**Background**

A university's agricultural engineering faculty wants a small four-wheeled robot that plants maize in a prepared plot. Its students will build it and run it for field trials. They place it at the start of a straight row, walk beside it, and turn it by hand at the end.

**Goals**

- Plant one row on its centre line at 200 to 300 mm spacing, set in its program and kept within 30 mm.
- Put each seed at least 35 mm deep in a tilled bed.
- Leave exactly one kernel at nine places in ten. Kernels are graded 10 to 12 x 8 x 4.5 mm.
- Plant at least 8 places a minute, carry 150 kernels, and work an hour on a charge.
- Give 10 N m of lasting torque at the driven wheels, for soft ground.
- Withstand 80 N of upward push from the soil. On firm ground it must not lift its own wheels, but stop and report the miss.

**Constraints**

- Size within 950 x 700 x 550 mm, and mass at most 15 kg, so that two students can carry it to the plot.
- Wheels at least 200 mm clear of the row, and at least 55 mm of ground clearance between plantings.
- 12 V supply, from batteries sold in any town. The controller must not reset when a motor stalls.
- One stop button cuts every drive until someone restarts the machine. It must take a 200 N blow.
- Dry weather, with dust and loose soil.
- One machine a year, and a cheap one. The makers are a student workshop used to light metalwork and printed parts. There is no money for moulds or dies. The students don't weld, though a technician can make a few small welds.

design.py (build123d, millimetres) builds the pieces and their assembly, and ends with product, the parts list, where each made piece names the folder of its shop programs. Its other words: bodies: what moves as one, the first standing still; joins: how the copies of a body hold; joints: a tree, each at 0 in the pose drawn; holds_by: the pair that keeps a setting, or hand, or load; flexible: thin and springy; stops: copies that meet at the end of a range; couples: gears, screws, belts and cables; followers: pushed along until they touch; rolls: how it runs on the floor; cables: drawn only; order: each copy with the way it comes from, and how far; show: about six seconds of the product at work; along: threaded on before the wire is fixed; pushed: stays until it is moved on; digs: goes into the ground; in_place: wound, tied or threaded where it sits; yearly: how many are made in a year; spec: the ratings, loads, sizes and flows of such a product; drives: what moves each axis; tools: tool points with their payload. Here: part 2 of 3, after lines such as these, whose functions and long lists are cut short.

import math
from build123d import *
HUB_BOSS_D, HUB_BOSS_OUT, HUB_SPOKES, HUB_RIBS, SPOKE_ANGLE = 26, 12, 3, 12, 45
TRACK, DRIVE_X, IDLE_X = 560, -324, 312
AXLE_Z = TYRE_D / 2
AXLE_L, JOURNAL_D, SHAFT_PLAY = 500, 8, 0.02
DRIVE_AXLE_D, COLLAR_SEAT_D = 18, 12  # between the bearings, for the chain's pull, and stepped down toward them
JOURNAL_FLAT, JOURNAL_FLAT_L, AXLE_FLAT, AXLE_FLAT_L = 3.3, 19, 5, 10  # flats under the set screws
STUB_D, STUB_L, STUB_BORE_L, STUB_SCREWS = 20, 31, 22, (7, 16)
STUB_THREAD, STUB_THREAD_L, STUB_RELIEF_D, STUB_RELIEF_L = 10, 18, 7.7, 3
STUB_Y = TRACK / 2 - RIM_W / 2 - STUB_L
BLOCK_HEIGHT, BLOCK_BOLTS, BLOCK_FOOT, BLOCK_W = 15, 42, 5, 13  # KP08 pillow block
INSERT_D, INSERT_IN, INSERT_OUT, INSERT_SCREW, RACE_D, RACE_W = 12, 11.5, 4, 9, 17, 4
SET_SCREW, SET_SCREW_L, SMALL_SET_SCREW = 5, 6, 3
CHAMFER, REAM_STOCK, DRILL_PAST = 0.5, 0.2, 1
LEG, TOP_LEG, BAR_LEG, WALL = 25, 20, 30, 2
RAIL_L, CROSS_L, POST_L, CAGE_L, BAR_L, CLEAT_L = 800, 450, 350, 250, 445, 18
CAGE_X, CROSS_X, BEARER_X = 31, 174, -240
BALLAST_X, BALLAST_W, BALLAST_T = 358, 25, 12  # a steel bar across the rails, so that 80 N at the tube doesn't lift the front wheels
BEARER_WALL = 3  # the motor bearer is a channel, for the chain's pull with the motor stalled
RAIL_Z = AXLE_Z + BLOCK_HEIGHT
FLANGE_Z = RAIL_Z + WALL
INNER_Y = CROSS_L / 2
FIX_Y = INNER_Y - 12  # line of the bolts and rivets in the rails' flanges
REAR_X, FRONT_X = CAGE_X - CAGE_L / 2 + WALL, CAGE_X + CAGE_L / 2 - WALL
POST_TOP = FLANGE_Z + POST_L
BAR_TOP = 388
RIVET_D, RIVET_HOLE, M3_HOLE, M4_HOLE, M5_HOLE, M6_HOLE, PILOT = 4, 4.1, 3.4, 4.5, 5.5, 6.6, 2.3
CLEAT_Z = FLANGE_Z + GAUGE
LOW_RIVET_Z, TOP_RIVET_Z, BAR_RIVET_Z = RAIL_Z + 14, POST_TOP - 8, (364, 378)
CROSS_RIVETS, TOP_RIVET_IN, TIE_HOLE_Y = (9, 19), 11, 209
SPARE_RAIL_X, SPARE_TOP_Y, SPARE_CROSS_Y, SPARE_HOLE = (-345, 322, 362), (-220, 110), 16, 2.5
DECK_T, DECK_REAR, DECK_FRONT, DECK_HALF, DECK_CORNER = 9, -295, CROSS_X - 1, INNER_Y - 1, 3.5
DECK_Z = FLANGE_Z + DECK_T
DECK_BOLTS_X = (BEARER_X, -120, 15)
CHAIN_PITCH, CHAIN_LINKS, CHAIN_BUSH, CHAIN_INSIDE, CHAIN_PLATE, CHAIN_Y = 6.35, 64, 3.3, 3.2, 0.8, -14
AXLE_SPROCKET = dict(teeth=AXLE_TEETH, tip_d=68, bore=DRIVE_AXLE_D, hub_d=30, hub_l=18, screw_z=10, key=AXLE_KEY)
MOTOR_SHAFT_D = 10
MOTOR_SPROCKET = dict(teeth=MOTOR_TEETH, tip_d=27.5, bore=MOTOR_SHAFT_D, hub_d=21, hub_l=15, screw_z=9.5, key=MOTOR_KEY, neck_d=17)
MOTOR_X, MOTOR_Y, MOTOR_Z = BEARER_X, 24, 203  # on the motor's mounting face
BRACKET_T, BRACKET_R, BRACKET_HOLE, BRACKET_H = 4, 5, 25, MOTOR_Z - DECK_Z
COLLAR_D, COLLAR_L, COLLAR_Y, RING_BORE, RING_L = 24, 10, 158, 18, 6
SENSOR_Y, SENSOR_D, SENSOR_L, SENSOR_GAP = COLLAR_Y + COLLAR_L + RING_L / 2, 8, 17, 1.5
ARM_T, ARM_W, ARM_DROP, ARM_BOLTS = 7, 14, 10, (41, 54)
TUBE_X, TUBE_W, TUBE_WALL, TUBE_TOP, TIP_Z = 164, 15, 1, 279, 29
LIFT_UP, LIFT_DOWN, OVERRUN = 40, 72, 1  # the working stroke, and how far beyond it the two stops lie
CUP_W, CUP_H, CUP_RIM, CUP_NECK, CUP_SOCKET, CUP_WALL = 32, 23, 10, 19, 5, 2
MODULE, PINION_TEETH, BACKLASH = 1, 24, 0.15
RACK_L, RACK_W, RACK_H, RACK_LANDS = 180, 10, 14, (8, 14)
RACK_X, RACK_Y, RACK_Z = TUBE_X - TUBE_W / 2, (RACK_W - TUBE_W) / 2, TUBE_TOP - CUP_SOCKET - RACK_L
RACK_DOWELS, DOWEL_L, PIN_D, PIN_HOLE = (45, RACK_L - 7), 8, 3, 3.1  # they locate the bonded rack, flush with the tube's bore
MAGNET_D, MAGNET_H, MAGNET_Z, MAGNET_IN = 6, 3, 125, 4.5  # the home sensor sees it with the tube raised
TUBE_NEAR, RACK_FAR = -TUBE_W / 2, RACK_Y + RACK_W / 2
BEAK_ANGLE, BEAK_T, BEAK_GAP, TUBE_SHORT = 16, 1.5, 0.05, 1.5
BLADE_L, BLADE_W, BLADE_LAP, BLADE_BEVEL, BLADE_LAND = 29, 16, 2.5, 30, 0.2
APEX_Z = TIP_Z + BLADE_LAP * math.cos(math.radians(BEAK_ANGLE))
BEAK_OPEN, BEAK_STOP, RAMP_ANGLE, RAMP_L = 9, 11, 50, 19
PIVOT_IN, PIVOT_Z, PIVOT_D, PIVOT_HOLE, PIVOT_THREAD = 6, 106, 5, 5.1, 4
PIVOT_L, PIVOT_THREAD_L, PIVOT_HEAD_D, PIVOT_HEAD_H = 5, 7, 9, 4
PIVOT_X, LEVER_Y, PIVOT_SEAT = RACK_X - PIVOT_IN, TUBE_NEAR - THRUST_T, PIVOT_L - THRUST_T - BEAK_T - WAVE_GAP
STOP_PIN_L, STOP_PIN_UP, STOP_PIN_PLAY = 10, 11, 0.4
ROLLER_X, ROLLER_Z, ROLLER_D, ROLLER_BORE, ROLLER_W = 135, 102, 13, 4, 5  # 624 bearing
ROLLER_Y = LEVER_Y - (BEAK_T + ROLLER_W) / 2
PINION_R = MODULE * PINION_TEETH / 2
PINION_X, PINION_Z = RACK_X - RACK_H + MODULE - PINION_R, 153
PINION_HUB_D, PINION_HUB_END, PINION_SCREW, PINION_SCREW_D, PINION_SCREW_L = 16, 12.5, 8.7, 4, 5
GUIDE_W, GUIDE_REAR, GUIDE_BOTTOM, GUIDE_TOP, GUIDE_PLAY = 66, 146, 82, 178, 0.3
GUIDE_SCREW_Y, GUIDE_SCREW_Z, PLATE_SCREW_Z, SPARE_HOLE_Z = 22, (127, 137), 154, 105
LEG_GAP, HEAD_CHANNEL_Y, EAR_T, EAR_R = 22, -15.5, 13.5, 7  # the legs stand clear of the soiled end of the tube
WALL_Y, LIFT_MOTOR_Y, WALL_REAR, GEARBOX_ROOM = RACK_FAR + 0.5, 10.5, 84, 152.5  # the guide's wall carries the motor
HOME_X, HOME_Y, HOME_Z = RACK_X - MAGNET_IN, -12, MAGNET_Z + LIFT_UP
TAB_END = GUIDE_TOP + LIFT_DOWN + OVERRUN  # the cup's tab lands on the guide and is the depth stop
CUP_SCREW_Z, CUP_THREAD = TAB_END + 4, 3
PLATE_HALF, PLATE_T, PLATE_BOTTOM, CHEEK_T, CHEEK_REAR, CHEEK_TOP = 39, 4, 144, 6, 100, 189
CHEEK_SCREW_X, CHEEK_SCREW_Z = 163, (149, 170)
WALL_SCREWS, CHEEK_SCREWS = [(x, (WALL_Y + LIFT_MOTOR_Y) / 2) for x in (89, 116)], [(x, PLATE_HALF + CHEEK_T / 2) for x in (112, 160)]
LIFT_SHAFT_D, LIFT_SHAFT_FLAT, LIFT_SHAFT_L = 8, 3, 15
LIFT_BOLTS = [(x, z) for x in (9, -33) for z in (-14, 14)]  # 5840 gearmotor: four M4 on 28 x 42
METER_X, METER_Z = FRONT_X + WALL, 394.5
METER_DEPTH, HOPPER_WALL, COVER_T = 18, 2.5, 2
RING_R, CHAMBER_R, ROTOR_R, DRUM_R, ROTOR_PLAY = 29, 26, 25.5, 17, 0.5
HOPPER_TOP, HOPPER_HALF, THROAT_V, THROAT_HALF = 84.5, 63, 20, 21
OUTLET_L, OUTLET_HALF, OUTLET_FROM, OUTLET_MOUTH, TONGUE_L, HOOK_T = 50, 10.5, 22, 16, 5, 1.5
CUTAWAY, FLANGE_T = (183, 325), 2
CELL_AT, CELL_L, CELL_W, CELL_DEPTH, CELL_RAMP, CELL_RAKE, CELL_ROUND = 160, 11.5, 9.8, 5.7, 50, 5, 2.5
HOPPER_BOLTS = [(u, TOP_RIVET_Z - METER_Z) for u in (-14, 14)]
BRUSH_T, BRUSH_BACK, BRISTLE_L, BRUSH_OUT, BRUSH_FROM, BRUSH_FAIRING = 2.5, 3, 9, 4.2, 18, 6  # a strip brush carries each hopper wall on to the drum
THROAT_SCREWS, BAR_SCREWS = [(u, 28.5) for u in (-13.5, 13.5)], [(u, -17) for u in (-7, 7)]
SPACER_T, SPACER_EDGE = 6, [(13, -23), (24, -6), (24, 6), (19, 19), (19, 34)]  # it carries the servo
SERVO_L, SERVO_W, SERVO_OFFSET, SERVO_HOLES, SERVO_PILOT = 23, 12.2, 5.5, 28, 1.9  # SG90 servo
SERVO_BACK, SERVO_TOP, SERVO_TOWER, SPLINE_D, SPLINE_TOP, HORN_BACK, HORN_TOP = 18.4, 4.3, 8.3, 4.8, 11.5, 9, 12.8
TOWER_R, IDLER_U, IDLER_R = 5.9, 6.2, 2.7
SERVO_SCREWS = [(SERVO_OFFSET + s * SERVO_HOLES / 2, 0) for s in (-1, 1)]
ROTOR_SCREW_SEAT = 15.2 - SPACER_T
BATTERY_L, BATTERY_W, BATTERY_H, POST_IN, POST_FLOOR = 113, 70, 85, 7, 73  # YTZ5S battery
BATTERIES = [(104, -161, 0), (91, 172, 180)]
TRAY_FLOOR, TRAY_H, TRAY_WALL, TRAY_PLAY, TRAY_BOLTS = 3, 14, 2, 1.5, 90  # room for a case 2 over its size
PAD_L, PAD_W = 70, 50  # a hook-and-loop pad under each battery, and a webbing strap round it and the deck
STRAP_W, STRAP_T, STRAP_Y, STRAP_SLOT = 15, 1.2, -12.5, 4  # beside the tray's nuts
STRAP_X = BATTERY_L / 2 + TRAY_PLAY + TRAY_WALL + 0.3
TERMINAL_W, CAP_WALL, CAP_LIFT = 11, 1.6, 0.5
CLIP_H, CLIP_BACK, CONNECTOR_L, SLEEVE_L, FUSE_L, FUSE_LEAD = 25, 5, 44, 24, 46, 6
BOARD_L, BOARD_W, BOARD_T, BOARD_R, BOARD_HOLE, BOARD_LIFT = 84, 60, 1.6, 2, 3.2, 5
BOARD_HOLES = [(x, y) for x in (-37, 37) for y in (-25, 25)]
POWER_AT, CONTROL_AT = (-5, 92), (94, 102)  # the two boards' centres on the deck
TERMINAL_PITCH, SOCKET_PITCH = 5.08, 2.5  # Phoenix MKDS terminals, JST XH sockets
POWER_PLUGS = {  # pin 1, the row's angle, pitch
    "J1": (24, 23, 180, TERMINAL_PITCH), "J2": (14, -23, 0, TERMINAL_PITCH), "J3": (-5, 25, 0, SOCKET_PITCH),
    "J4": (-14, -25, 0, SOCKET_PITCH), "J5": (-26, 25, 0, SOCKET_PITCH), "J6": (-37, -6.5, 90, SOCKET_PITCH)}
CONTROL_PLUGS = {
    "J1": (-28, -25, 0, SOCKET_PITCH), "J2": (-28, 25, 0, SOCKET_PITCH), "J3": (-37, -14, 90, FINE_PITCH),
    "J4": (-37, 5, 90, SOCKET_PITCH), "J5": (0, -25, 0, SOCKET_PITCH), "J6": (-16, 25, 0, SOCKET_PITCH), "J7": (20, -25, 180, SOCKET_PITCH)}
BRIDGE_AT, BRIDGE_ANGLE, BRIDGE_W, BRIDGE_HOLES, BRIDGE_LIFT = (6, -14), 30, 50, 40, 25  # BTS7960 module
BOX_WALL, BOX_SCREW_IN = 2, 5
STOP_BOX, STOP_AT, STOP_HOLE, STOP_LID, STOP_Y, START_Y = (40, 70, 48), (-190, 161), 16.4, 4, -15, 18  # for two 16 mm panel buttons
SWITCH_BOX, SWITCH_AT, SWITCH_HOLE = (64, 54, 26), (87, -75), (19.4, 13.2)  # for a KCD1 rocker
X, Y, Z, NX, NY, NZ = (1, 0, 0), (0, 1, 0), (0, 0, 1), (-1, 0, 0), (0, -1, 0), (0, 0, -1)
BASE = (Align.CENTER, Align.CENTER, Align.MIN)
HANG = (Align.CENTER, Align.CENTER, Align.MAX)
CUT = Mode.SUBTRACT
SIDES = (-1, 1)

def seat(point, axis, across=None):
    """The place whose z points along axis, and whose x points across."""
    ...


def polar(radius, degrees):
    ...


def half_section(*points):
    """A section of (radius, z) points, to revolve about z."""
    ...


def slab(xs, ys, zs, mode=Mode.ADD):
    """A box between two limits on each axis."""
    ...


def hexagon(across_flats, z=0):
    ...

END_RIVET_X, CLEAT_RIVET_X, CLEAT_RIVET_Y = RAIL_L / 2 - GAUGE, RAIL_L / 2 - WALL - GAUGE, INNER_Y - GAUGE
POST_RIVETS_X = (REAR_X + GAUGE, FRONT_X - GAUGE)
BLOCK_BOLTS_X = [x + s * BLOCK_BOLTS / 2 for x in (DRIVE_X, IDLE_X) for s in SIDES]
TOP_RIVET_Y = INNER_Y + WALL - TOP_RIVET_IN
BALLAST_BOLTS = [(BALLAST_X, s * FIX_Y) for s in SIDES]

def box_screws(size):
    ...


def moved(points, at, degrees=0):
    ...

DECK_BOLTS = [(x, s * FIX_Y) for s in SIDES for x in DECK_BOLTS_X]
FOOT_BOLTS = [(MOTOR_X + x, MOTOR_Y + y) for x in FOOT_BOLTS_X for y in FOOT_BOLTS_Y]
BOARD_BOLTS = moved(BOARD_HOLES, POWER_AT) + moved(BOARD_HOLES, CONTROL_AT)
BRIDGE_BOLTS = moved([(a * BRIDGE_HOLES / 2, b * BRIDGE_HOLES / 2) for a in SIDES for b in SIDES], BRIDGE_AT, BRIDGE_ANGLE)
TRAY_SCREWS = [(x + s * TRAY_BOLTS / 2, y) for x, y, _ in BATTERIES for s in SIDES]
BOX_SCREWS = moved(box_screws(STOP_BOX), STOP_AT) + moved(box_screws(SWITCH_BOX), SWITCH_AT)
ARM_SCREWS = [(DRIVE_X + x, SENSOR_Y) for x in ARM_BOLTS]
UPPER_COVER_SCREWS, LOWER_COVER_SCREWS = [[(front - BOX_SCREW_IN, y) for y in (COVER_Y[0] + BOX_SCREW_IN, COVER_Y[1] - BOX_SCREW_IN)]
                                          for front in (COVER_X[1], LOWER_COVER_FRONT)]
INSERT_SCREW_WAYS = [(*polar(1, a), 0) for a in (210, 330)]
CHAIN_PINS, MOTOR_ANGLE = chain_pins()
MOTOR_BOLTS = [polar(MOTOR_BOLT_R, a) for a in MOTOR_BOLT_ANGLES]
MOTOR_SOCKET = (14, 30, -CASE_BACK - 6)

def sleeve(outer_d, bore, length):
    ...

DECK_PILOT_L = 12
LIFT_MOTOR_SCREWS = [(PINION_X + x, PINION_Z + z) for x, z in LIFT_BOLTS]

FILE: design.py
def make_lift_bracket():
    """In the robot's own frame: a plate across the guide's front, and a cheek that braces it to the deck."""
    upper, outside = (PLATE_BOTTOM, GUIDE_TOP), PLATE_HALF + CHEEK_T
    with BuildPart() as bracket:
        slab((CROSS_X, CROSS_X + PLATE_T), (-PLATE_HALF, PLATE_HALF), upper)
        slab((GEARBOX_ROOM, CROSS_X), (GUIDE_W / 2, PLATE_HALF), upper)
        slab((CHEEK_REAR, CROSS_X + PLATE_T), (PLATE_HALF, outside), (PLATE_BOTTOM, CHEEK_TOP))
        slab((CHEEK_REAR, DECK_FRONT), (PLATE_HALF, outside), (DECK_Z, PLATE_BOTTOM))
        with Locations(*[seat((CROSS_X + PLATE_T, s * GUIDE_SCREW_Y, PLATE_SCREW_Z), X) for s in SIDES]):
            Hole(M3_HOLE / 2, PLATE_T)
        with Locations(seat((CROSS_X + PLATE_T, GUIDE_W / 2 + 2, GUIDE_TOP - 3), X)):
            Hole(SPARE_HOLE / 2, PLATE_T)
        with Locations(*[seat((CHEEK_SCREW_X, outside, z), Y) for z in CHEEK_SCREW_Z]):
            Hole(M3_HOLE / 2, outside - GUIDE_W / 2)
        with Locations(*[(x, y, DECK_Z) for x, y in CHEEK_SCREWS]):
            Cylinder(PILOT / 2, DECK_PILOT_L, align=BASE, mode=CUT)
    return bracket.part


TUBE_DOWELS = [RACK_Z + x - APEX_Z for x in RACK_DOWELS]
TUBE_L, BEAK_RISE = TUBE_TOP - APEX_Z, TUBE_W / 2 / math.tan(math.radians(BEAK_ANGLE))


def make_seed_tube():
    """Origin at the apex of its V end."""
    with BuildPart() as tube:
        with BuildSketch(Plane.XY.offset(TUBE_SHORT)):
            Rectangle(TUBE_W, TUBE_W)
            Rectangle(TUBE_W - 2 * TUBE_WALL, TUBE_W - 2 * TUBE_WALL, mode=CUT)
        extrude(amount=TUBE_L - TUBE_SHORT)
        with BuildSketch(Plane.XZ):
            for s in SIDES:
                Polygon(*[(0, 0), (s * TUBE_W / 2, 0), (s * TUBE_W / 2, BEAK_RISE)][::s], align=None)
        extrude(amount=TUBE_W, both=True, mode=CUT)
        with Locations(*[seat((0, RACK_Y, z), NX) for z in TUBE_DOWELS]):
            Cylinder(PIN_HOLE / 2, TUBE_W, align=BASE, mode=CUT)
    return tube.part


def make_beak_blade():
    """Its edge lies on the y axis, and its inner face on z = 0."""
    bevel = (BEAK_T - BLADE_LAND) / math.tan(math.radians(BLADE_BEVEL))
    with BuildPart() as blade:
        with BuildSketch(Plane.XZ):
            Polygon((0, 0), (BLADE_L, 0), (BLADE_L, BEAK_T), (bevel, BEAK_T), (0, BLADE_LAND), align=None)
        extrude(amount=BLADE_W / 2, both=True)
    return blade.part


def make_beak_lever():
    """Origin on the pivot, x forward, y up. The tail's ramp opens the beak; the lobe below the pivot shuts it."""
    face, low, high = ROLLER_X + ROLLER_D / 2 - PIVOT_X, ROLLER_Z - LIFT_UP - PIVOT_Z, ROLLER_Z + LIFT_DOWN - PIVOT_Z
    crest, top = moved([(face, high - 1), (face, high + 3)], (0, 0), BEAK_OPEN)
    ramp_foot = moved([(RAMP_L, 0)], crest, RAMP_ANGLE - 90)[0]
    lobe = [(-3, low + 16), (face + BEAK_GAP, low + 3), (face + BEAK_GAP, low - 3)]
    foot = [(10, -71), (12.5, -68)]
    swing = polar(STOP_PIN_UP, 90 + BEAK_STOP)
    with BuildPart() as lever:
        with BuildSketch() as outline:
            Polygon(*foot, (12.5, -6), (9.5, 14), (-0.5, top[1]), top, crest, ramp_foot, (-7, 16), (-7, -6), *lobe, align=None)
            fillet(outline.vertices(), 1)
            Circle(PIVOT_HOLE / 2, mode=CUT)
            with Locations(((swing[0] + STOP_PIN_PLAY) / 2, STOP_PIN_UP)):
                Circle((PIN_D + STOP_PIN_PLAY - swing[0]) / 2, mode=CUT)
        extrude(amount=BEAK_T)
    return lever.part


def make_pivot_screw():
    r, thread, end = PIVOT_D / 2 - 0.015, PIVOT_THREAD / 2, -PIVOT_L - PIVOT_THREAD_L
    socket = hexagon(2.5, PIVOT_HEAD_H)
    with BuildPart() as part:
        revolve(half_section((0, end), (thread - 0.4, end), (thread, end + 0.4), (thread, -PIVOT_L), (r, -PIVOT_L), (r, 0), (PIVOT_HEAD_D / 2, 0),
                             (PIVOT_HEAD_D / 2, PIVOT_HEAD_H - 0.4), (PIVOT_HEAD_D / 2 - 0.4, PIVOT_HEAD_H), (0, PIVOT_HEAD_H)), Axis.Z)
        extrude(socket, -2, mode=CUT)
    return part.part


ROLLER_RACE = 4.25


def make_roller_ring(inside, outside):
    """One ring of the 624 bearing."""
    return sleeve(2 * outside, 2 * inside, ROLLER_W)


def make_home_magnet():
    with BuildPart() as magnet:
        Cylinder(MAGNET_D / 2, MAGNET_H, align=BASE)
        chamfer(magnet.edges().filter_by(GeomType.CIRCLE), 0.15)
    return magnet.part


def make_seed_cup():
    """Origin at the tube's top. One screw through its tab holds it to the rack; without the cup the tube comes out downward."""
    top, knee, socket = CUP_H - CUP_SOCKET, CUP_H - CUP_SOCKET - CUP_RIM, TUBE_W + 0.5
    with BuildPart() as cup:
        for z, side in ((-CUP_SOCKET, CUP_NECK), (knee, CUP_W), (top, CUP_W)):
            with BuildSketch(Plane.XY.offset(z)):
                Rectangle(side, side)
        loft(ruled=True)
        slab((-CUP_W / 2, -socket / 2), (RACK_FAR, TUBE_W / 2), (TAB_END - TUBE_TOP, knee))
        for z, side in ((0, TUBE_W - 2 * TUBE_WALL), (top, CUP_W - 2 * CUP_WALL)):
            with BuildSketch(Plane.XY.offset(z)):
                Rectangle(side, side)
        loft(ruled=True, mode=CUT)
        Box(socket, socket, CUP_SOCKET, align=HANG, mode=CUT)
        with Locations(seat((HOME_X - TUBE_X, TUBE_W / 2, CUP_SCREW_Z - TUBE_TOP), Y)):
            Hole(M3_HOLE / 2, TUBE_W / 2 - RACK_FAR)
    return cup.part


TOOTH_PITCH, FLANK = math.pi * MODULE, math.tan(math.radians(20))
RACK_GAPS = [x for k in range(-RACK_L, RACK_L) if RACK_LANDS[0] < (x := PINION_Z - RACK_Z + k * TOOTH_PITCH) < RACK_L - RACK_LANDS[1]]
RACK_PIVOT, RACK_STOP = (PIVOT_Z - RACK_Z, PIVOT_IN), (PIVOT_Z + STOP_PIN_UP - RACK_Z, PIVOT_IN)  # on its near side: along it, and from its back
RACK_MAGNET, RACK_SCREW = (MAGNET_Z - RACK_Z, MAGNET_IN), (CUP_SCREW_Z - RACK_Z, MAGNET_IN)
MAGNET_SEAT = MAGNET_D + 0.1


def make_rack():
    """Along x from its lower end, with its back on z = 0."""
    root, half = RACK_H - 2.25 * MODULE, TOOTH_PITCH / 4 + BACKLASH / 2
    low, high = half - 1.25 * MODULE * FLANK, half + MODULE * FLANK
    with BuildPart() as rack:
        Box(RACK_L, RACK_W, RACK_H, align=(Align.MIN, Align.CENTER, Align.MIN))
        with BuildSketch(Plane.XZ):
            with Locations(*[(x, 0) for x in RACK_GAPS]):
                Polygon((-low, root), (low, root), (high, RACK_H), (-high, RACK_H), align=None)
        extrude(amount=RACK_W, both=True, mode=CUT)
        with Locations(*[(x, 0, DOWEL_L - TUBE_WALL) for x in RACK_DOWELS]):
            Cylinder(PIN_HOLE / 2, DOWEL_L, align=HANG, mode=CUT)
            Cone(PIN_HOLE / 2, 0, DRILL_PAST, align=BASE, mode=CUT)
        pivot, stop, magnet, cup = [seat((x, -RACK_W / 2, z), NY) for x, z in (RACK_PIVOT, RACK_STOP, RACK_MAGNET, RACK_SCREW)]
        with Locations(pivot):
            CounterBoreHole(PIVOT_THREAD / 2, PIVOT_D / 2, PIVOT_SEAT)
        with Locations(stop):
            Hole(PIN_HOLE / 2)
        with Locations(magnet):
            Hole(MAGNET_SEAT / 2, MAGNET_H)
        with Locations(cup):
            Hole(CUP_THREAD / 2)
    return rack.part


def make_lift_pinion():
    """The teeth's middle is at z = 0; the motor's end is +z."""
    base, root, tip = PINION_R * math.cos(math.atan(FLANK)), PINION_R - 1.25 * MODULE, PINION_R + MODULE
    hub, bore, near = PINION_HUB_D / 2, LIFT_SHAFT_D / 2, -RACK_W / 2

    def half_tooth(r):
        roll = math.acos(min(base / r, 1))
        return math.degrees((TOOTH_PITCH / 4 - BACKLASH / 2) / PINION_R + FLANK - math.atan(FLANK) - math.tan(roll) + roll)

    with BuildPart() as pinion:
        with BuildSketch():
            with BuildLine():
                for k in range(PINION_TEETH):
                    mid, step = k * 360 / PINION_TEETH, 360 / PINION_TEETH
                    for s in SIDES:
                        Line(polar(root, mid + s * half_tooth(base)), polar(base, mid + s * half_tooth(base)))
                        ThreePointArc(*[polar(r, mid + s * half_tooth(r)) for r in (base, PINION_R, tip)])
                    ThreePointArc(*[polar(tip, mid + s * half_tooth(tip)) for s in (-1, 0, 1)])
                    ThreePointArc(*[polar(root, mid + a) for a in (half_tooth(base), step / 2, step - half_tooth(base))])
            make_face()
        extrude(amount=RACK_W / 2, both=True)
        revolve(half_section((0, 0), (hub, 0), (hub, PINION_HUB_END - CHAMFER), (hub - CHAMFER, PINION_HUB_END), (0, PINION_HUB_END)), Axis.Z)
        revolve(half_section((0, near), (bore + CHAMFER, near), (bore, near + CHAMFER), (bore, PINION_HUB_END - CHAMFER), (bore + CHAMFER, PINION_HUB_END), (0, PINION_HUB_END)),
                Axis.Z, mode=CUT)
        with Locations(seat((0, 0, PINION_SCREW), X)):
            Cylinder(PINION_SCREW_D / 2, PINION_HUB_D, align=BASE, mode=CUT)
    return pinion.part


LIFT_SOCKET, LIFT_THREAD_L = (-101, 20, -16), 9


def make_lift_motor():
    """5840-31ZY with its encoder: origin on the mounting face, y up, z along the shaft."""
    with BuildPart() as motor:
        with BuildSketch():
            with Locations((-9, 0)):
                RectangleRounded(58, 40, 3)
        extrude(amount=-28)
        with Locations(seat((-38, 0, LIFT_SOCKET[2]), NX)):
            Cylinder(15.5, 57, align=BASE)
            Cylinder(14, 69, align=BASE)
        with Locations(LIFT_SOCKET):
            Box(6, 9, 15, align=(Align.CENTER, Align.MAX, Align.CENTER))
        with Locations(*LIFT_BOLTS):
            Cylinder(2, LIFT_THREAD_L, align=HANG, mode=CUT)
        Cylinder(LIFT_SHAFT_D / 2 + 0.02, 24, align=HANG, mode=CUT)
    return motor.part


def make_lift_motor_shaft():
    r = (LIFT_SHAFT_D - SHAFT_PLAY) / 2
    with BuildPart() as shaft:
        revolve(half_section((0, -23.9), (r, -23.9), (r, LIFT_SHAFT_L - 0.4), (r - 0.4, LIFT_SHAFT_L), (0, LIFT_SHAFT_L)), Axis.Z)
        with Locations((LIFT_SHAFT_FLAT + 1, 0, LIFT_SHAFT_L)):
            Box(2, LIFT_SHAFT_D, LIFT_SHAFT_L - 2, align=HANG, mode=CUT)
    return shaft.part


# ---- Seed meter

HOPPER_SLOPE = (HOPPER_HALF - THROAT_HALF) / (HOPPER_TOP - THROAT_V)


def hopper_corners(bottom, wall=0):
    def half(v):
        return THROAT_HALF + (v - THROAT_V) * HOPPER_SLOPE - wall * math.hypot(1, HOPPER_SLOPE)
    return [(-half(bottom), bottom), (half(bottom), bottom), (half(HOPPER_TOP), HOPPER_TOP), (-half(HOPPER_TOP), HOPPER_TOP)]


HOPPER_LEAN = math.degrees(math.atan(HOPPER_SLOPE))
BRUSHES = [Rot(0, 0, -s * HOPPER_LEAN) * Pos(s * BRUSH_OUT, BRUSH_FROM) for s in SIDES]  # at the bristles' tips, with y up the hopper's wall


def outlet_corners(wall=0):
    return [(s * (half - wall), -v) for s, half, v in ((-1, OUTLET_HALF, OUTLET_L), (1, OUTLET_HALF, OUTLET_L), (1, OUTLET_MOUTH, OUTLET_FROM), (-1, OUTLET_MOUTH, OUTLET_FROM))]


def meter_outline():
    with BuildSketch() as outline:
        Polygon(*hopper_corners(THROAT_V - 2), align=None)
        Circle(RING_R)
        Polygon(*outlet_corners(), align=None)
    return outline.sketch


def make_meter_housing():
    """Hopper, rotor chamber and outlet in one, open to the front. The chamber stands a kernel's width clear of the drum, so that none is pinched."""
    outline, brush_l, front = meter_outline(), BRISTLE_L + BRUSH_BACK + 0.1, METER_DEPTH + COVER_T
    hook = [(0, METER_DEPTH), (0, front + 2), (2 * HOOK_T, front + 2), (2 * HOOK_T, front + HOOK_T), (HOOK_T, front), (HOOK_T, METER_DEPTH)]
    with BuildPart() as housing:
        extrude(outline, METER_DEPTH)
        with BuildSketch(Plane.XY.offset(HOPPER_WALL)):
            Polygon(*hopper_corners(THROAT_V - 2, HOPPER_WALL), align=None)
            Circle(CHAMBER_R)
            Polygon(*outlet_corners(HOPPER_WALL), align=None)
            for s, brush in zip(SIDES, BRUSHES):
                with Locations(brush):
                    Rectangle(BRUSH_T + 0.1, brush_l, align=(Align.CENTER, Align.MIN))
                    Polygon(*[(-s * BRUSH_T / 2, brush_l), (s * 0.5, brush_l), (s * 0.5, brush_l + BRUSH_FAIRING)][::s], align=None, mode=CUT)
        extrude(amount=METER_DEPTH, mode=CUT)
        with BuildSketch(Plane.XZ.offset(OUTLET_L)):  # two hooks take the cover's tongue
            for s in SIDES:
                Polygon(*[(s * (OUTLET_HALF - inward), z) for inward, z in hook[::s]], align=None)
        extrude(amount=TONGUE_L - 0.5, dir=Y)
        with Locations(*HOPPER_BOLTS):
            Cylinder(3.5, METER_DEPTH, align=BASE)
            Hole(M3_HOLE / 2)
        with Locations(*[(u, v, HOPPER_WALL) for u, v in THROAT_SCREWS + BAR_SCREWS]):
            CounterSinkHole(M3_HOLE / 2, 3.36, HOPPER_WALL, counter_sink_angle=90)
        for u, r in ((0, TOWER_R), (IDLER_U, IDLER_R)):  # the servo's nose
            with Locations((u, 0)):
                Hole(r + 0.25)
    return housing.part


def make_meter_cover():
    outline = meter_outline()
    with BuildPart() as cover:
        extrude(outline, COVER_T)
        with Locations(*[(s * OUTLET_HALF, -OUTLET_L) for s in SIDES]):
            Box(2 * HOOK_T + 0.6, 2 * TONGUE_L, 2 * COVER_T, mode=CUT)
        with Locations(*HOPPER_BOLTS):
            Hole(M3_HOLE / 2)
        Hole(DRUM_R + ROTOR_PLAY)
    return cover.part


def horn_outline(play, z):
    with BuildSketch(Plane.XY.offset(z)) as outline:
        Circle(3.5 + play)
        SlotOverall(26 + 2 * play, 4.5 + 2 * play)
    return outline.sketch


def cell_room():
    """The room for one kernel, on the +x side of the drum; the ramp leads when the rotor turns toward the outlet."""
    floor, rise = DRUM_R - CELL_DEPTH, 2 * CELL_DEPTH
    ramp, rake = [CELL_L / 2 + rise * math.tan(math.radians(a)) for a in (CELL_RAMP, CELL_RAKE)]
    with BuildPart() as room:
        with BuildSketch():
            Polygon((floor, CELL_L / 2), (floor, -CELL_L / 2), (floor + rise, -rake), (floor + rise, ramp), align=None)
        extrude(amount=CELL_W / 2, both=True)
        fillet(room.edges().filter_by(Axis.Z, reverse=True).filter_by_position(Axis.X, floor + 1, floor + rise - 1), CELL_ROUND)
    return room.part


def make_seed_rotor():
    """A drum that passes through the cover, and a flange in front of it whose cut-away shows the kernel fall."""
    back, flange = HOPPER_WALL + ROTOR_PLAY, METER_DEPTH + COVER_T + ROTOR_PLAY
    start, end = CUTAWAY
    socket, cell = Rot(0, 0, CELL_AT - 90) * horn_outline(0.2, back), cell_room()
    with BuildPart() as rotor:
        with BuildSketch(Plane.XY.offset(flange)):
            Circle(ROTOR_R)
            Polygon((0, 0), *[polar(2 * ROTOR_R, a) for a in (start, (start + end) / 2, end)], align=None, mode=CUT)
        extrude(amount=FLANGE_T)
        with Locations((0, 0, back)):
            Cylinder(DRUM_R, flange + FLANGE_T - back, align=BASE)
        with Locations(Location((0, 0, (HOPPER_WALL + METER_DEPTH) / 2), (0, 0, CELL_AT))):
            add(cell, mode=CUT)
        extrude(socket, HORN_TOP - HORN_BACK, mode=CUT)
        with Locations((0, 0, flange + FLANGE_T)):
            CounterBoreHole(1.2, 2.3, flange + FLANGE_T - ROTOR_SCREW_SEAT)
    return rotor.part


def make_seed_wiper():
    """A length of strip brush: the bristles' tips at y = 0, its channel above them."""
    length = METER_DEPTH - HOPPER_WALL - 0.2
    with BuildPart() as brush:
        slab((0.25 - BRUSH_T / 2, BRUSH_T / 2 - 0.25), (0, BRISTLE_L), (0, length))
        slab((-BRUSH_T / 2, BRUSH_T / 2), (BRISTLE_L, BRISTLE_L + BRUSH_BACK), (0, length))
    return brush.part


def make_meter_spacer():
    """In the meter's plane, behind the housing; its lower part is thinned for the seeder bar."""
    with BuildPart() as spacer:
        with BuildSketch() as outline:
            Polygon(*SPACER_EDGE, *[(-u, v) for u, v in SPACER_EDGE[::-1]], align=None)
            fillet(outline.vertices(), 3)
            with Locations((SERVO_OFFSET, 0)):
                Rectangle(SERVO_L + 0.5, SERVO_W + 0.5, mode=CUT)
            for d, places in ((M3_HOLE, THROAT_SCREWS + BAR_SCREWS), (SERVO_PILOT, SERVO_SCREWS)):
                with Locations(*places):
                    Circle(d / 2, mode=CUT)
        extrude(amount=-SPACER_T)
        slab((-RING_R, RING_R), (-RING_R, BAR_TOP - METER_Z + 0.3), (-SPACER_T, -2 * WALL), CUT)
    return spacer.part


def make_servo():
    """SG90: origin on the shaft's axis, on the front of its tabs."""
    with BuildPart() as servo:
        with Locations((SERVO_OFFSET, 0, SERVO_TOP)):
            Box(SERVO_L, SERVO_W, SERVO_BACK + SERVO_TOP, align=HANG)
        with Locations((SERVO_OFFSET, 0)):
            Box(SERVO_HOLES + 4.4, SERVO_W, 2.5, align=HANG)
        Cylinder(TOWER_R, SERVO_TOWER, align=BASE)
        with Locations((IDLER_U, 0)):
            Cylinder(IDLER_R, SERVO_TOWER, align=BASE)
        with Locations(*SERVO_SCREWS):
            Hole(1.15)
        with Locations((0, 0, SERVO_TOP)):
            Cylinder(SPLINE_D / 2 + 0.03, SERVO_TOWER, align=BASE, mode=CUT)
    return servo.part


def make_servo_spline():
    with BuildPart() as spline:
        revolve(half_section((0, SERVO_TOP + 0.1), (SPLINE_D / 2, SERVO_TOP + 0.1), (SPLINE_D / 2, SPLINE_TOP), (1, SPLINE_TOP), (1, SPLINE_TOP - 5.5), (0, SPLINE_TOP - 5.5)), Axis.Z)
    return spline.part


def make_servo_horn():
    arms, back = horn_outline(0, HORN_TOP), HORN_BACK
    with BuildPart() as horn:
        extrude(arms, -1.5)
        with Locations((0, 0, back)):
            Cylinder(3.5, HORN_TOP - back, align=BASE)
            Cylinder(SPLINE_D / 2 - 0.01, SPLINE_TOP - back, align=BASE, mode=CUT)
            Hole(1.1)
    return horn.part


# ---- Electrics

BATTERY_POSTS = [(s * (BATTERY_L / 2 - POST_IN), BATTERY_W / 2 - POST_IN) for s in SIDES]


def post_root():
    """The collared foot by which a post is moulded into the lid"""
    with BuildPart() as root:
        Box(6, 6, 4, align=HANG)
        with Locations((0, 0, -4)):
            Box(8, 8, 2, align=HANG)
    return root.part


def make_battery():
    root = post_root()
    with BuildPart() as battery:
        with BuildSketch():
            RectangleRounded(BATTERY_L, BATTERY_W, 2)
        extrude(amount=BATTERY_H - 1)
        with BuildSketch(*[Plane.XY.offset(POST_FLOOR - down) for down in (9, 3)]):  # the lid's seam and step
            Rectangle(BATTERY_L, BATTERY_W)
            RectangleRounded(BATTERY_L - 1.2, BATTERY_W - 1.2, 1.4, mode=CUT)
        extrude(amount=1, mode=CUT)
        with Locations((0, -12, BATTERY_H)):
            Box(BATTERY_L - 12, 24, 1, align=HANG)
        with Locations(*[(x, y, POST_FLOOR) for x, y in BATTERY_POSTS]):
            Box(19, 19, BATTERY_H, align=BASE, mode=CUT)
            add(root, mode=CUT)
    return battery.part


def make_battery_terminal():
    """A lead block with its M5 bolt."""
    head, root = hexagon(8, 8), post_root()
    with BuildPart() as terminal:
        Box(11, 11, 8, align=BASE)
        add(root)
        extrude(head, BATTERY_H - POST_FLOOR - 8)
    return terminal.part


def make_battery_clip():
    """A crocodile clip's jaws; z = 0 is the top of the bolt that they grip."""
    with BuildPart() as clip:
        with BuildSketch(Plane.YZ):
            Polygon((-4.8, -3.8), (-3.99, -3.8), (-3.99, 0.5), (0, 3), (3.99, 0.5), (3.99, -3.8), (4.8, -3.8), (4.8, 1), (2.5, CLIP_BACK), (-2.5, CLIP_BACK), (-4.8, 1), align=None)
        extrude(amount=2.2, both=True)
    return clip.part


def make_clip_boot():
    with BuildPart() as boot:
        revolve(half_section((1.5, CLIP_BACK), (4.5, CLIP_BACK), (6.5, 15), (6.5, 20), (3, CLIP_H), (1.5, CLIP_H)), Axis.Z)
    return boot.part


def make_battery_tray():
    length, width = BATTERY_L + 2 * TRAY_PLAY, BATTERY_W + 2 * TRAY_PLAY
    with BuildPart() as tray:
        with BuildSketch():
            RectangleRounded(length + 2 * TRAY_WALL, width + 2 * TRAY_WALL, 4)
            RectangleRounded(PAD_L + 4, PAD_W + 4, 2, mode=CUT)
        extrude(amount=TRAY_H)
        with BuildSketch(Plane.XY.offset(TRAY_FLOOR)):
            RectangleRounded(length, width, 2)
        extrude(amount=TRAY_H, mode=CUT)
        chamfer(tray.faces().sort_by(Axis.Z)[-1].inner_wires()[0].edges(), 0.8)
        with Locations(*[(s * TRAY_BOLTS / 2, 0, TRAY_FLOOR) for s in SIDES]):
            CounterSinkHole(M3_HOLE / 2, 3.36, counter_sink_angle=90)
    return tray.part


def make_battery_pad():
    with BuildPart() as pad:
        Box(PAD_L, PAD_W, TRAY_FLOOR, align=BASE)
    return pad.part


def make_battery_strap():
    """Round battery and deck, in the battery's frame, with its buckle on the lid."""
    under, rim, lid = -TRAY_FLOOR - DECK_T, TRAY_H - TRAY_FLOOR + 0.5, BATTERY_L / 2 + 0.2
    inner = [(STRAP_X, under), (STRAP_X, rim), (lid, BATTERY_H)]
    outer = [(STRAP_X + STRAP_T, under - STRAP_T), (STRAP_X + STRAP_T, rim), (lid + STRAP_T, BATTERY_H + STRAP_T)]
    with BuildPart() as strap:
        with BuildSketch(Plane.XZ.offset(-STRAP_Y)):
            Polygon(*outer, *[(-x, z) for x, z in outer[::-1]], align=None)
            Polygon(*inner, *[(-x, z) for x, z in inner[::-1]], align=None, mode=CUT)
        extrude(amount=STRAP_W / 2, both=True)
        slab((-12, 12), (STRAP_Y - 9, STRAP_Y + 9), (BATTERY_H, BATTERY_H + 6))
    return strap.part


def terminal_sleeve(height, roof=0):
    """A snug square sleeve in the terminal's frame, open above or roofed."""
    outer, inner = TERMINAL_W + 2 * CAP_WALL, TERMINAL_W - 0.02
    with BuildPart() as part:
        with Locations((0, 0, CAP_LIFT)):
            Box(outer, outer, height + roof, align=BASE)
            Box(inner, inner, height, align=BASE, mode=CUT)
    return part.part


def make_terminal_cap():
    """With a slot for the lead."""
    shell = terminal_sleeve(12.5, CAP_WALL)
    with BuildPart() as cap:
        add(shell)
        slab((-2, 2), (5, 8), (0, 11.5), CUT)
    return cap.part


def make_clip_collar():
    """It stands higher than the clip's bare metal; the clip's boot fills its mouth."""
    return terminal_sleeve(18)


def bare_board():
    with BuildPart() as board:
        with BuildSketch():
            RectangleRounded(BOARD_L, BOARD_W, BOARD_R)
            with Locations(*BOARD_HOLES):
                Circle(BOARD_HOLE / 2, mode=CUT)
        extrude(amount=BOARD_T)
    return board.part


def make_power_board():
    return bare_board()


def make_control_board():
    return bare_board()


BRIDGE_TERMINAL_X, BRIDGE_HEADER_X, HEADER_PITCH, HEADER_H = -20.5, 20.5, 2.54, 9


def make_bridge_board():
    with BuildPart() as board:
        Box(BRIDGE_W, BRIDGE_W, BOARD_T, align=BASE)
        with GridLocations(BRIDGE_HOLES, BRIDGE_HOLES, 2, 2):
            Hole(BOARD_HOLE / 2)
        with Locations((3, -10, BOARD_T), (3, 10, BOARD_T)):
            Box(10, 10, 4.4, align=BASE)
        with Locations((-9, 0, BOARD_T)):
            Cylinder(5, 12, align=BASE)
        with Locations((BRIDGE_HEADER_X, 0, BOARD_T)):
            Box(2 * HEADER_PITCH, 4 * HEADER_PITCH, HEADER_H, align=BASE)
    return board.part


def make_bridge_heat_sink():
    with BuildPart() as sink:
        Box(BRIDGE_W, 32, 22, align=HANG)
        with Locations((0, 0, -3)):
            with GridLocations(0, 4.4, 1, 7):
                Box(BRIDGE_W, 3.2, 22, align=HANG, mode=CUT)
    return sink.part


def make_bridge_terminal():
    with BuildPart() as terminal:
        with BuildSketch(Plane.XZ):
            Polygon((-4, 0), (4, 0), (4, 9), (2.5, 13), (-2.5, 13), (-4, 9), align=None)
        extrude(amount=2 * TERMINAL_PITCH, both=True)
        with Locations((0, 0, 13)):
            with GridLocations(0, TERMINAL_PITCH, 1, 4):
                Hole(1.8, 2)
        with Locations((-4, 0, 4.5)):
            with GridLocations(0, TERMINAL_PITCH, 1, 4):
                Box(6, 3.4, 4, mode=CUT)
    return terminal.part


def switch_box(size, opening, door_side, lid=BOX_WALL):
    """Open below, with two screw columns and a door for the wires."""
    length, width, height = size
    with BuildPart() as box:
        with BuildSketch():
            RectangleRounded(length, width, 3)
        extrude(amount=height)
        with BuildSketch():
            RectangleRounded(length - 2 * BOX_WALL, width - 2 * BOX_WALL, 1)
            with Locations(*box_screws(size)):
                Rectangle(8, 8, mode=CUT)
        extrude(amount=height - lid, mode=CUT)
        with Locations(*box_screws(size)):
            Cylinder(PILOT / 2, 12, align=BASE, mode=CUT)
        with Locations((door_side * length / 2, 0)):
            Box(2 * BOX_WALL + 1, 11, 12, align=BASE, mode=CUT)
        extrude(opening, height, mode=CUT)
    return box.part


def make_stop_box():
    with BuildSketch() as opening:
        with Locations((0, STOP_Y), (0, START_Y)):
            Circle(STOP_HOLE / 2)
    return switch_box(STOP_BOX, opening.sketch, 1, STOP_LID)


def make_switch_box():
    with BuildSketch() as opening:
        Rectangle(*SWITCH_HOLE)
    return switch_box(SWITCH_BOX, opening.sketch, -1)


BUTTON_TABS = [(0, s * 2.5, -25) for s in SIDES]


def panel_button(*head):
    """head: its (radius, z) points from the panel up."""
    with BuildPart() as button:
        revolve(half_section((0, -10), (8, -10), (8, 0), *head), Axis.Z)
        with Locations((0, 0, -10)):
            Box(8, 9, 10, align=HANG)
        with Locations(*BUTTON_TABS):
            Box(2.8, 0.5, 5, align=BASE)
    return button.part


def make_stop_button():
    """A mushroom head that latches, and is turned to release"""
    return panel_button((10, 0), (10, 7), (7, 7), (7, 11), (14.5, 11), (14.5, 16), (12.5, 18.5), (7, 20), (0, 20.5))


def make_start_button():
    return panel_button((9, 0), (9, 3), (8, 4), (6.5, 4), (6, 3.6), (0, 3.6))


def make_button_nut():
    flats = hexagon(19)
    with BuildPart() as nut:
        extrude(flats, 3)
        Hole(8)
    return nut.part


SWITCH_TABS = [(x, y, -17) for y in (-3, 3) for x in (-4, 4)]


def make_main_switch():
    with BuildPart() as switch:
        Box(21, 15, 2, align=BASE)
        Box(19, 12.8, 11, align=HANG)
        with BuildSketch(Plane.XZ):
            Polygon((-8, 2), (8, 2), (8, 3), (0, 4), (-7, 7), align=None)
        extrude(amount=5, both=True)
        with BuildSketch(Plane.XZ):
            for s in SIDES:
                Polygon((s * 9, -BOX_WALL), (s * 10.1, -BOX_WALL), (s * 9, -8), align=None)
        extrude(amount=2, both=True)
        with Locations(*SWITCH_TABS):
            Box(0.8, 4, 6, align=BASE)
    return switch.part


def make_lead_connector():
    with BuildPart() as sleeves:
        revolve(half_section((1.5, 0), (2.5, 0), (4, 8), (4, CONNECTOR_L - 10), (2.5, CONNECTOR_L), (1.5, CONNECTOR_L)), Axis.Z)
    return sleeves.part


def make_lead_sleeve():
    with BuildPart() as shrunk:
        revolve(half_section((1.5, 0), (3.5, 0), (4, 4), (3.5, SLEEVE_L / 2), (2, SLEEVE_L), (1.5, SLEEVE_L)), Axis.Z)
    return shrunk.part


def make_fuse_holder():
    """In-line, with a screw cap"""
    with BuildPart() as holder:
        revolve(half_section((0, FUSE_LEAD), (1.5, FUSE_LEAD), (1.5, 0), (3, 0), (5, 5), (5, 24), (6, 24), (6, 34), (5, 34), (5, FUSE_L - 5), (3, FUSE_L), (1.5, FUSE_L),
                             (1.5, FUSE_L - FUSE_LEAD), (0, FUSE_L - FUSE_LEAD)), Axis.Z)
    return holder.part


# ---- Standard parts

def screw(d, length, head, socket=0, point=None):
    """head: its (radius, z) points from the bearing face up; a hexagon socket, or else a cross recess."""
    top = head[-1][1]
    tip = [(0, -length), (0.1 * d, -length), (d / 2, point - length)] if point else [(0, -length), (0.38 * d, -length), (d / 2, 0.12 * d - length)]
    recess = hexagon(socket or 1, top)
    with BuildPart() as part:
        revolve(half_section(*tip, (d / 2, min(head[0][1], 0)), *head, (0, top)), Axis.Z)
        if socket:
            extrude(recess, -0.35 * d, mode=CUT)
        else:
            with Locations((0, 0, top), Pos(0, 0, top) * Rot(0, 0, 90)):
                Box(0.9 * d, 0.22 * d, 0.4 * d, align=HANG, mode=CUT)
    return part.part


def button_screw(d, length, socket):
    r, k = 0.95 * d, 0.55 * d
    return screw(d, length, [(r, 0), (r, 0.15 * k), (0.9 * r, 0.42 * k), (0.68 * r, 0.78 * k), (0.42 * r, k)], socket)


def hexagon_bolt(d, length, flats, height):
    outline, corner = hexagon(flats), flats / math.sqrt(3)
    with BuildPart() as bolt:
        extrude(outline, height)
        revolve(half_section((0, 0), (flats / 2, 0), (corner, 0.62), (corner, height - 0.62), (flats / 2, height), (0, height)), Axis.Z, mode=Mode.INTERSECT)
        revolve(half_section((0, -length), (0.4 * d, -length), (d / 2, 0.1 * d - length), (d / 2, 0), (0, 0)), Axis.Z)
    return bolt.part


def countersunk_screw(d, length, socket):
    return screw(d, length, [(d / 2 + 0.0001, -0.62 * d), (1.12 * d, 0)], socket)


def pan_screw(d, length, head_d, height, point=None):
    r = head_d / 2
    return screw(d, length, [(r, 0), (r, 0.5 * height), (0.85 * r, 0.8 * height), (0.58 * r, height)], point=point)


def tapping_screw(d, length):
    return pan_screw(d, length, 1.9 * d, 0.83 * d, 0.8 * d)


def set_screw(d, length):
    recess = hexagon(d / 2)
    with BuildPart() as part:
        revolve(half_section((0, -length), (0.38 * d, -length), (d / 2, 0.12 * d - length), (d / 2, 0), (0, 0)), Axis.Z)
        extrude(recess, -0.39 * d, mode=CUT)
    return part.part


FLANGE_NUTS = {3: (5.5, 8, 3.7), 4: (7, 10, 4.6)}  # DIN 6923: flats, flange, height


def flange_nut(d):
    flats, flange, height = FLANGE_NUTS[d]
    outline = hexagon(flats)
    with BuildPart() as nut:
        revolve(half_section((0, 0), (flange / 2, 0), (flange / 2, 0.7), (flats / 2 - 0.1, 1.4), (0, 1.4)), Axis.Z)
        extrude(outline, height)
        Hole(d / 2)
    return nut.part


def make_wheel_nut():
    outline = hexagon(16)
    with BuildPart() as nut:
        extrude(outline, 8.4)
        revolve(half_section((0, 0), (8, 0), (9.3, 1), (9.3, 7.4), (8, 8.4), (0, 8.4)), Axis.Z, mode=Mode.INTERSECT)
        revolve(half_section((0, 8), (7.5, 8), (7.5, 10.3), (6.4, 11.4), (0, 11.4)), Axis.Z)
        Hole(STUB_THREAD / 2)
    return nut.part


def make_bridge_standoff():
    outline = hexagon(5.5)
    with BuildPart() as standoff:
        extrude(outline, BRIDGE_LIFT)
        Hole(1.5)
    return standoff.part


def make_rivet():
    with BuildPart() as rivet:
        with BuildSketch(Plane.XZ):
            with BuildLine():
                Polyline((3.5, 0), (RIVET_D / 2, 0), (RIVET_D / 2, -2 * WALL), (3.5, -2 * WALL))
                RadiusArc((3.5, 0), (0, 2.4), -3.76)
                RadiusArc((3.5, -2 * WALL), (0, -2 * WALL - 2.4), 3.76)
                Line((0, 2.4), (0, -2 * WALL - 2.4))
            make_face()
        revolve(axis=Axis.Z)
    return rivet.part


def dowel(length):
    with BuildPart() as pin:
        Cylinder(PIN_D / 2, length, align=BASE)
        chamfer(pin.edges().filter_by(GeomType.CIRCLE), 0.3)
    return pin.part


# ---- Places

def along(place, z):
    return place * Pos(0, 0, z)


def point_on(place, *point):
    return (place * Pos(*point)).position


def up_from(places, z):
    return [Pos(x, y, z) for x, y in places]


def down_from(places, z):
    return [seat((x, y, z), NZ) for x, y in places]


def on_flat(place, z, flat, length, way=X):
    """A set screw on one of place's axes, with its tip on the shaft or its flat."""
    return place * seat((flat + length) * Vector(way) + Vector(0, 0, z), way)


def key_place(shaft, shaft_d, z, key):
    return shaft * seat((shaft_d / 2 - key["in_shaft"], 0, z), X, Z)


def blade_place(s, y, down=0, gap=0):
    """A blade on the front (+1) or rear (-1) slope of the tube's V."""
    c, n = polar(1, BEAK_ANGLE)
    return seat((TUBE_X, y, APEX_Z), (s * c, 0, -n), (s * n, 0, c)) * Pos(-down, 0, gap)


AXLES_X, CORNERS = (DRIVE_X, IDLE_X), [(a, b) for a in SIDES for b in SIDES]
WHEELS = [seat((x, s * TRACK / 2, AXLE_Z), (0, s, 0), Z) for x in AXLES_X for s in SIDES]
STUBS = [along(wheel, STUB_Y - TRACK / 2) for wheel in WHEELS]
PILLOWS = [seat((x, s * FIX_Y, AXLE_Z), (0, -s, 0), (s, 0, 0)) for x in AXLES_X for s in SIDES]
DRIVE_AXLE_AT = seat((DRIVE_X, 0, AXLE_Z), Y, Z)
AXLE_SPROCKET_AT = seat((DRIVE_X, CHAIN_Y, AXLE_Z), NY, Z)

MOTOR_AT = seat((MOTOR_X, MOTOR_Y, MOTOR_Z), NY, X)
MOTOR_SHAFT_AT = MOTOR_AT * Rot(0, 0, MOTOR_ANGLE)
MOTOR_SPROCKET_AT = along(MOTOR_SHAFT_AT, MOTOR_Y - CHAIN_Y) * Rot(180, 0, 0)
COLLAR_AT = seat((DRIVE_X, COLLAR_Y, AXLE_Z), Y, Z)
SENSOR_Z = AXLE_Z + COLLAR_D / 2 + SENSOR_GAP
RACK_AT = seat((RACK_X, RACK_Y, RACK_Z), NX, Z)
LEVER_AT, ROLLER_AT = seat((PIVOT_X, LEVER_Y, PIVOT_Z), NY, X), seat((ROLLER_X, ROLLER_Y, ROLLER_Z), Y)
PINION_AT = seat((PINION_X, RACK_Y, PINION_Z), Y, Z)
LIFT_MOTOR_AT = seat((PINION_X, LIFT_MOTOR_Y, PINION_Z), NY, X)
METER_AT = seat((METER_X, 0, METER_Z), X, Y)
SERVO_AT = along(METER_AT, -SPACER_T)
BATTERY_AT = [Pos(x, y, DECK_Z + TRAY_FLOOR) * Rot(0, 0, turn) for x, y, turn in BATTERIES]
TERMINALS = [place * Pos(x, y, POST_FLOOR) for place in BATTERY_AT for x, y in BATTERY_POSTS]
CLIPS = [along(place, BATTERY_H - POST_FLOOR) for place in TERMINALS[2:]]
BOARD_Z = DECK_Z + BOARD_LIFT
BRIDGE_PLACE = Pos(*BRIDGE_AT, DECK_Z + BRIDGE_LIFT) * Rot(0, 0, BRIDGE_ANGLE)
STOP_PLACE, START_PLACE = [Pos(STOP_AT[0], STOP_AT[1] + y, DECK_Z + STOP_BOX[2]) for y in (STOP_Y, START_Y)]
SWITCH_PLACE = Pos(*SWITCH_AT, DECK_Z + SWITCH_BOX[2])
OUTER_Y = INNER_Y + WALL
CONNECTORS = [seat((-176, 14, 182), (23, -4, -42)), seat((-185, 7, 172), (28, -5, -33))]
DRIVE_FUSE, LOGIC_FUSE = seat((138, 112, 196), (-10, 0, -1)), seat((44, -112, 196), (-6, 1, -8))

# Fasteners by kind, and by what they fasten. Each comes in along its own z.
# Bolts are locked by their serrated or nylon-insert nuts; set screws and the screws in motors, servo, rack and nut strips go in with thread locker.
SEATS = {
    "Rivet": {
        "chassis": up_from([(a * END_RIVET_X, b * FIX_Y) for a, b in CORNERS] + [(CROSS_X + x, s * FIX_Y) for x in CROSS_RIVETS for s in SIDES], FLANGE_Z + WALL),
        "cleats": [seat((a * RAIL_L / 2, b * CLEAT_RIVET_Y, CLEAT_Z), (a, 0, 0)) for a, b in CORNERS]
        + [seat((a * CLEAT_RIVET_X, b * OUTER_Y, CLEAT_Z), (0, b, 0)) for a, b in CORNERS],
        "posts": [seat((x, s * OUTER_Y, LOW_RIVET_Z), (0, s, 0)) for x in POST_RIVETS_X for s in SIDES],
        "bar": [seat((FRONT_X, s * CLEAT_RIVET_Y, z), X) for s in SIDES for z in BAR_RIVET_Z],
        "top ends": [seat((CAGE_X + a * CAGE_L / 2, b * CLEAT_RIVET_Y, TOP_RIVET_Z), (a, 0, 0)) for a, b in CORNERS],
        "top sides": [seat((x, s * OUTER_Y, TOP_RIVET_Z), (0, s, 0)) for x in POST_RIVETS_X for s in SIDES]
        + up_from([(CAGE_X + a * (CAGE_L / 2 - TOP_RIVET_IN), b * TOP_RIVET_Y) for a, b in CORNERS], POST_TOP + 2 * WALL)},
    "Deck bolt": {"deck": up_from([p for p in DECK_BOLTS if p[0] != DECK_BOLTS_X[0]], DECK_Z)},
    "Bearer bolt": {"deck": up_from([p for p in DECK_BOLTS if p[0] == DECK_BOLTS_X[0]], DECK_Z), "ballast": up_from(BALLAST_BOLTS, FLANGE_Z + BALLAST_T)},
    "Bearing bolt": {"bearings": up_from([(x, s * FIX_Y) for x in BLOCK_BOLTS_X for s in SIDES], FLANGE_Z)},
    "Nut M4": {
        "deck": [seat((x, y, RAIL_Z - BEARER_WALL * (x == DECK_BOLTS_X[0])), NZ) for x, y in DECK_BOLTS],
        "bearings": down_from([(x, s * FIX_Y) for x in BLOCK_BOLTS_X for s in SIDES], RAIL_Z - BLOCK_FOOT),
        "roller": [seat((ROLLER_X, HEAD_CHANNEL_Y - EAR_T, ROLLER_Z), NY)],
        "ballast": down_from(BALLAST_BOLTS, RAIL_Z)},
    "Roller screw": {"roller": [along(ROLLER_AT, ROLLER_W)]},
    "Foot washer": {"foot": down_from(FOOT_BOLTS[:2], RAIL_Z - BEARER_WALL) + down_from(FOOT_BOLTS[2:], FLANGE_Z)},
    "Foot bolt": {"foot": down_from(FOOT_BOLTS[:2], RAIL_Z - BEARER_WALL - 1)},
    "Short foot bolt": {"foot": down_from(FOOT_BOLTS[2:], FLANGE_Z - 1)},
    "Motor screw": {"motor": [MOTOR_AT * Pos(x, y, BRACKET_T) for x, y in MOTOR_BOLTS]},
    "Set screw M5": {
        "axle": [on_flat(AXLE_SPROCKET_AT, AXLE_SPROCKET["screw_z"], (DRIVE_AXLE_D - SHAFT_PLAY) / 2, SET_SCREW_L, Y), on_flat(COLLAR_AT, COLLAR_L / 2, AXLE_FLAT, SET_SCREW_L)],
        "drive stubs": [on_flat(stub, z, JOURNAL_FLAT, SET_SCREW_L) for stub in STUBS[:2] for z in STUB_SCREWS],
        "idle stubs": [on_flat(stub, z, JOURNAL_FLAT, SET_SCREW_L) for stub in STUBS[2:] for z in STUB_SCREWS],
        "motor": [on_flat(MOTOR_SPROCKET_AT, MOTOR_SPROCKET["screw_z"], (MOTOR_SHAFT_D - SHAFT_PLAY) / 2, SET_SCREW_L, Y)]},
    "Set screw M3": {
        **{name: [block * along(seat((0, 0, INSERT_SCREW), way), (JOURNAL_D - SHAFT_PLAY) / 2 + SMALL_SET_SCREW) for block in blocks for way in INSERT_SCREW_WAYS]
           for name, blocks in (("drive inserts", PILLOWS[:2]), ("idle inserts", PILLOWS[2:]))}},
    "Pinion screw": {"pinion": [on_flat(PINION_AT, PINION_SCREW, LIFT_SHAFT_FLAT, PINION_SCREW_L)]},
    "Wheel washer": {"wheels": [along(wheel, HUB_BOSS_OUT) for wheel in WHEELS]},
    "Wheel nut": {"wheels": [along(wheel, HUB_BOSS_OUT + 2) for wheel in WHEELS]},
    "Tapping screw 13": {
        "guide": [seat((CROSS_X + WALL, s * GUIDE_SCREW_Y, z), X) for s in SIDES for z in GUIDE_SCREW_Z],
        "lift": [seat((CROSS_X + PLATE_T, s * GUIDE_SCREW_Y, PLATE_SCREW_Z), X) for s in SIDES]},
    "Tapping screw 19": {
        "lift": [seat((CHEEK_SCREW_X, PLATE_HALF + CHEEK_T, z), Y) for z in CHEEK_SCREW_Z],
        "deck": down_from(WALL_SCREWS + CHEEK_SCREWS, FLANGE_Z),
        "boxes": down_from(BOX_SCREWS, FLANGE_Z),
        "lower cover": up_from(LOWER_COVER_SCREWS, DECK_Z),
        "upper cover": down_from(UPPER_COVER_SCREWS, FLANGE_Z)},
    "Lift motor screw": {"lift": [seat((x, WALL_Y, z), NY) for x, z in LIFT_MOTOR_SCREWS]},
    "Pan screw M3x10": {
        "cup": [seat((HOME_X, TUBE_W / 2, CUP_SCREW_Z), Y)],
        "bridge": up_from(BRIDGE_BOLTS, DECK_Z + BRIDGE_LIFT + BOARD_T)},
    "Servo screw": {"servo": [SERVO_AT * seat((u, v, -2.5), NZ) for u, v in SERVO_SCREWS]},
    "Meter bolt": {use: [METER_AT * Pos(u, v, HOPPER_WALL) for u, v in places] for use, places in (("throat", THROAT_SCREWS), ("bar", BAR_SCREWS))},
    "Rotor screw": {"rotor": [along(METER_AT, ROTOR_SCREW_SEAT)]},
    "Hopper bolt": {"hopper": [METER_AT * Pos(u, v, METER_DEPTH + COVER_T) for u, v in HOPPER_BOLTS]},
    "Board spacer": {"boards": up_from(BOARD_BOLTS, DECK_Z)},
    "Bridge standoff": {"boards": up_from(BRIDGE_BOLTS, DECK_Z)},
    "Pan screw M3x20": {
        "boards": up_from(BOARD_BOLTS, BOARD_Z + BOARD_T) + up_from(ARM_SCREWS, DECK_Z + ARM_T),
        "bridge": down_from(BRIDGE_BOLTS, FLANGE_Z)},
    "Tray bolt": {"boards": up_from(TRAY_SCREWS, DECK_Z + TRAY_FLOOR)},
    "Nut M3": {
        "boards": down_from(BOARD_BOLTS + ARM_SCREWS + TRAY_SCREWS, FLANGE_Z),
        "hopper": [METER_AT * seat((u, v, -WALL), NZ) for u, v in HOPPER_BOLTS],
        **{use: [METER_AT * seat((u, v, -SPACER_T), NZ) for u, v in places] for use, places in (("throat", THROAT_SCREWS), ("bar", BAR_SCREWS))}},
}


def seats(kind):
    return [place for group in SEATS[kind].values() for place in group]


def numbered(kind, use):
    """The copies of one use, by name, with their places."""
    uses = [name for name, group in SEATS[kind].items() for _ in group]
    return {f"{kind}-{k + 1}": place for k, place in enumerate(seats(kind)) if uses[k] == use}


def put(names, way=None, travel=60):
    step = {"put": names.split(", ") if isinstance(names, str) else names}
    return step | {"from": list(way), "travel": travel} if way else step


def fasten(kind, use, travel=30):
    ways = {}
    for name, place in numbered(kind, use).items():
        ways.setdefault(tuple(round(v, 4) + 0 for v in place.z_axis.direction), []).append(name)
    return [put(names, way, travel) for way, names in ways.items()]


def copies(piece, *numbers):
    return [f"{piece}-{n}" for n in numbers]


# ---- Wiring

def socket_pin(at, plugs, ref, number):
    x, y, angle, pitch = plugs[ref]
    dx, dy = polar((number - 1) * pitch, angle)
    return Vector(at[0] + x + dx, at[1] + y + dy, BOARD_Z + BOARD_T)


def power(ref, number):
    return socket_pin(POWER_AT, POWER_PLUGS, ref, number)


def control(ref, number):
    return socket_pin(CONTROL_AT, CONTROL_PLUGS, ref, number)


def end(point, way):
    """A lead's end, and the way in which the lead leaves it."""
    return Vector(point), Vector(way)


def plug(pin):
    return end(pin, Z)


def clamp(pin, way):
    return end(pin + Vector(0, 0, 4), way)


def port(place, point, way):
    return end(point_on(place, *point), point_on(place, *way) - place.position)


def wire(d, colour, first, *by, last):
    """A lead between two ends, by way of points, or of (point, direction) pairs where its direction is fixed."""
    stations = [first, *(p if len(p) == 2 else (Vector(p), None) for p in by), (last[0], -last[1])]
    route = []
    for k, (point, way) in enumerate(stations):
        if way is None:
            way = (point - stations[k - 1][0]).normalized() + (stations[k + 1][0] - point).normalized()
        route.append(["frame", [round(v, 2) for v in point], [round(v, 3) for v in way.normalized()]])
    return {"d": d, "finish": f"{colour} plastic", "through": route}


def bridge_pole(k):
    return port(BRIDGE_PLACE, (BRIDGE_TERMINAL_X - 1, (1.5 - k) * TERMINAL_PITCH, BOARD_T + 4.5), NX)


def bridge_pin(k):
    """From 0: RPWM, LPWM, R_EN, L_EN, R_IS, L_IS, VCC, GND."""
    return port(BRIDGE_PLACE, (BRIDGE_HEADER_X + (k % 2 - 0.5) * HEADER_PITCH, (k // 2 - 1.5) * HEADER_PITCH, BOARD_T + HEADER_H), Z)


def motor_pole(s):
    return port(MOTOR_AT, Vector(MOTOR_SOCKET) + Vector(8, 4 * s, -3), X)
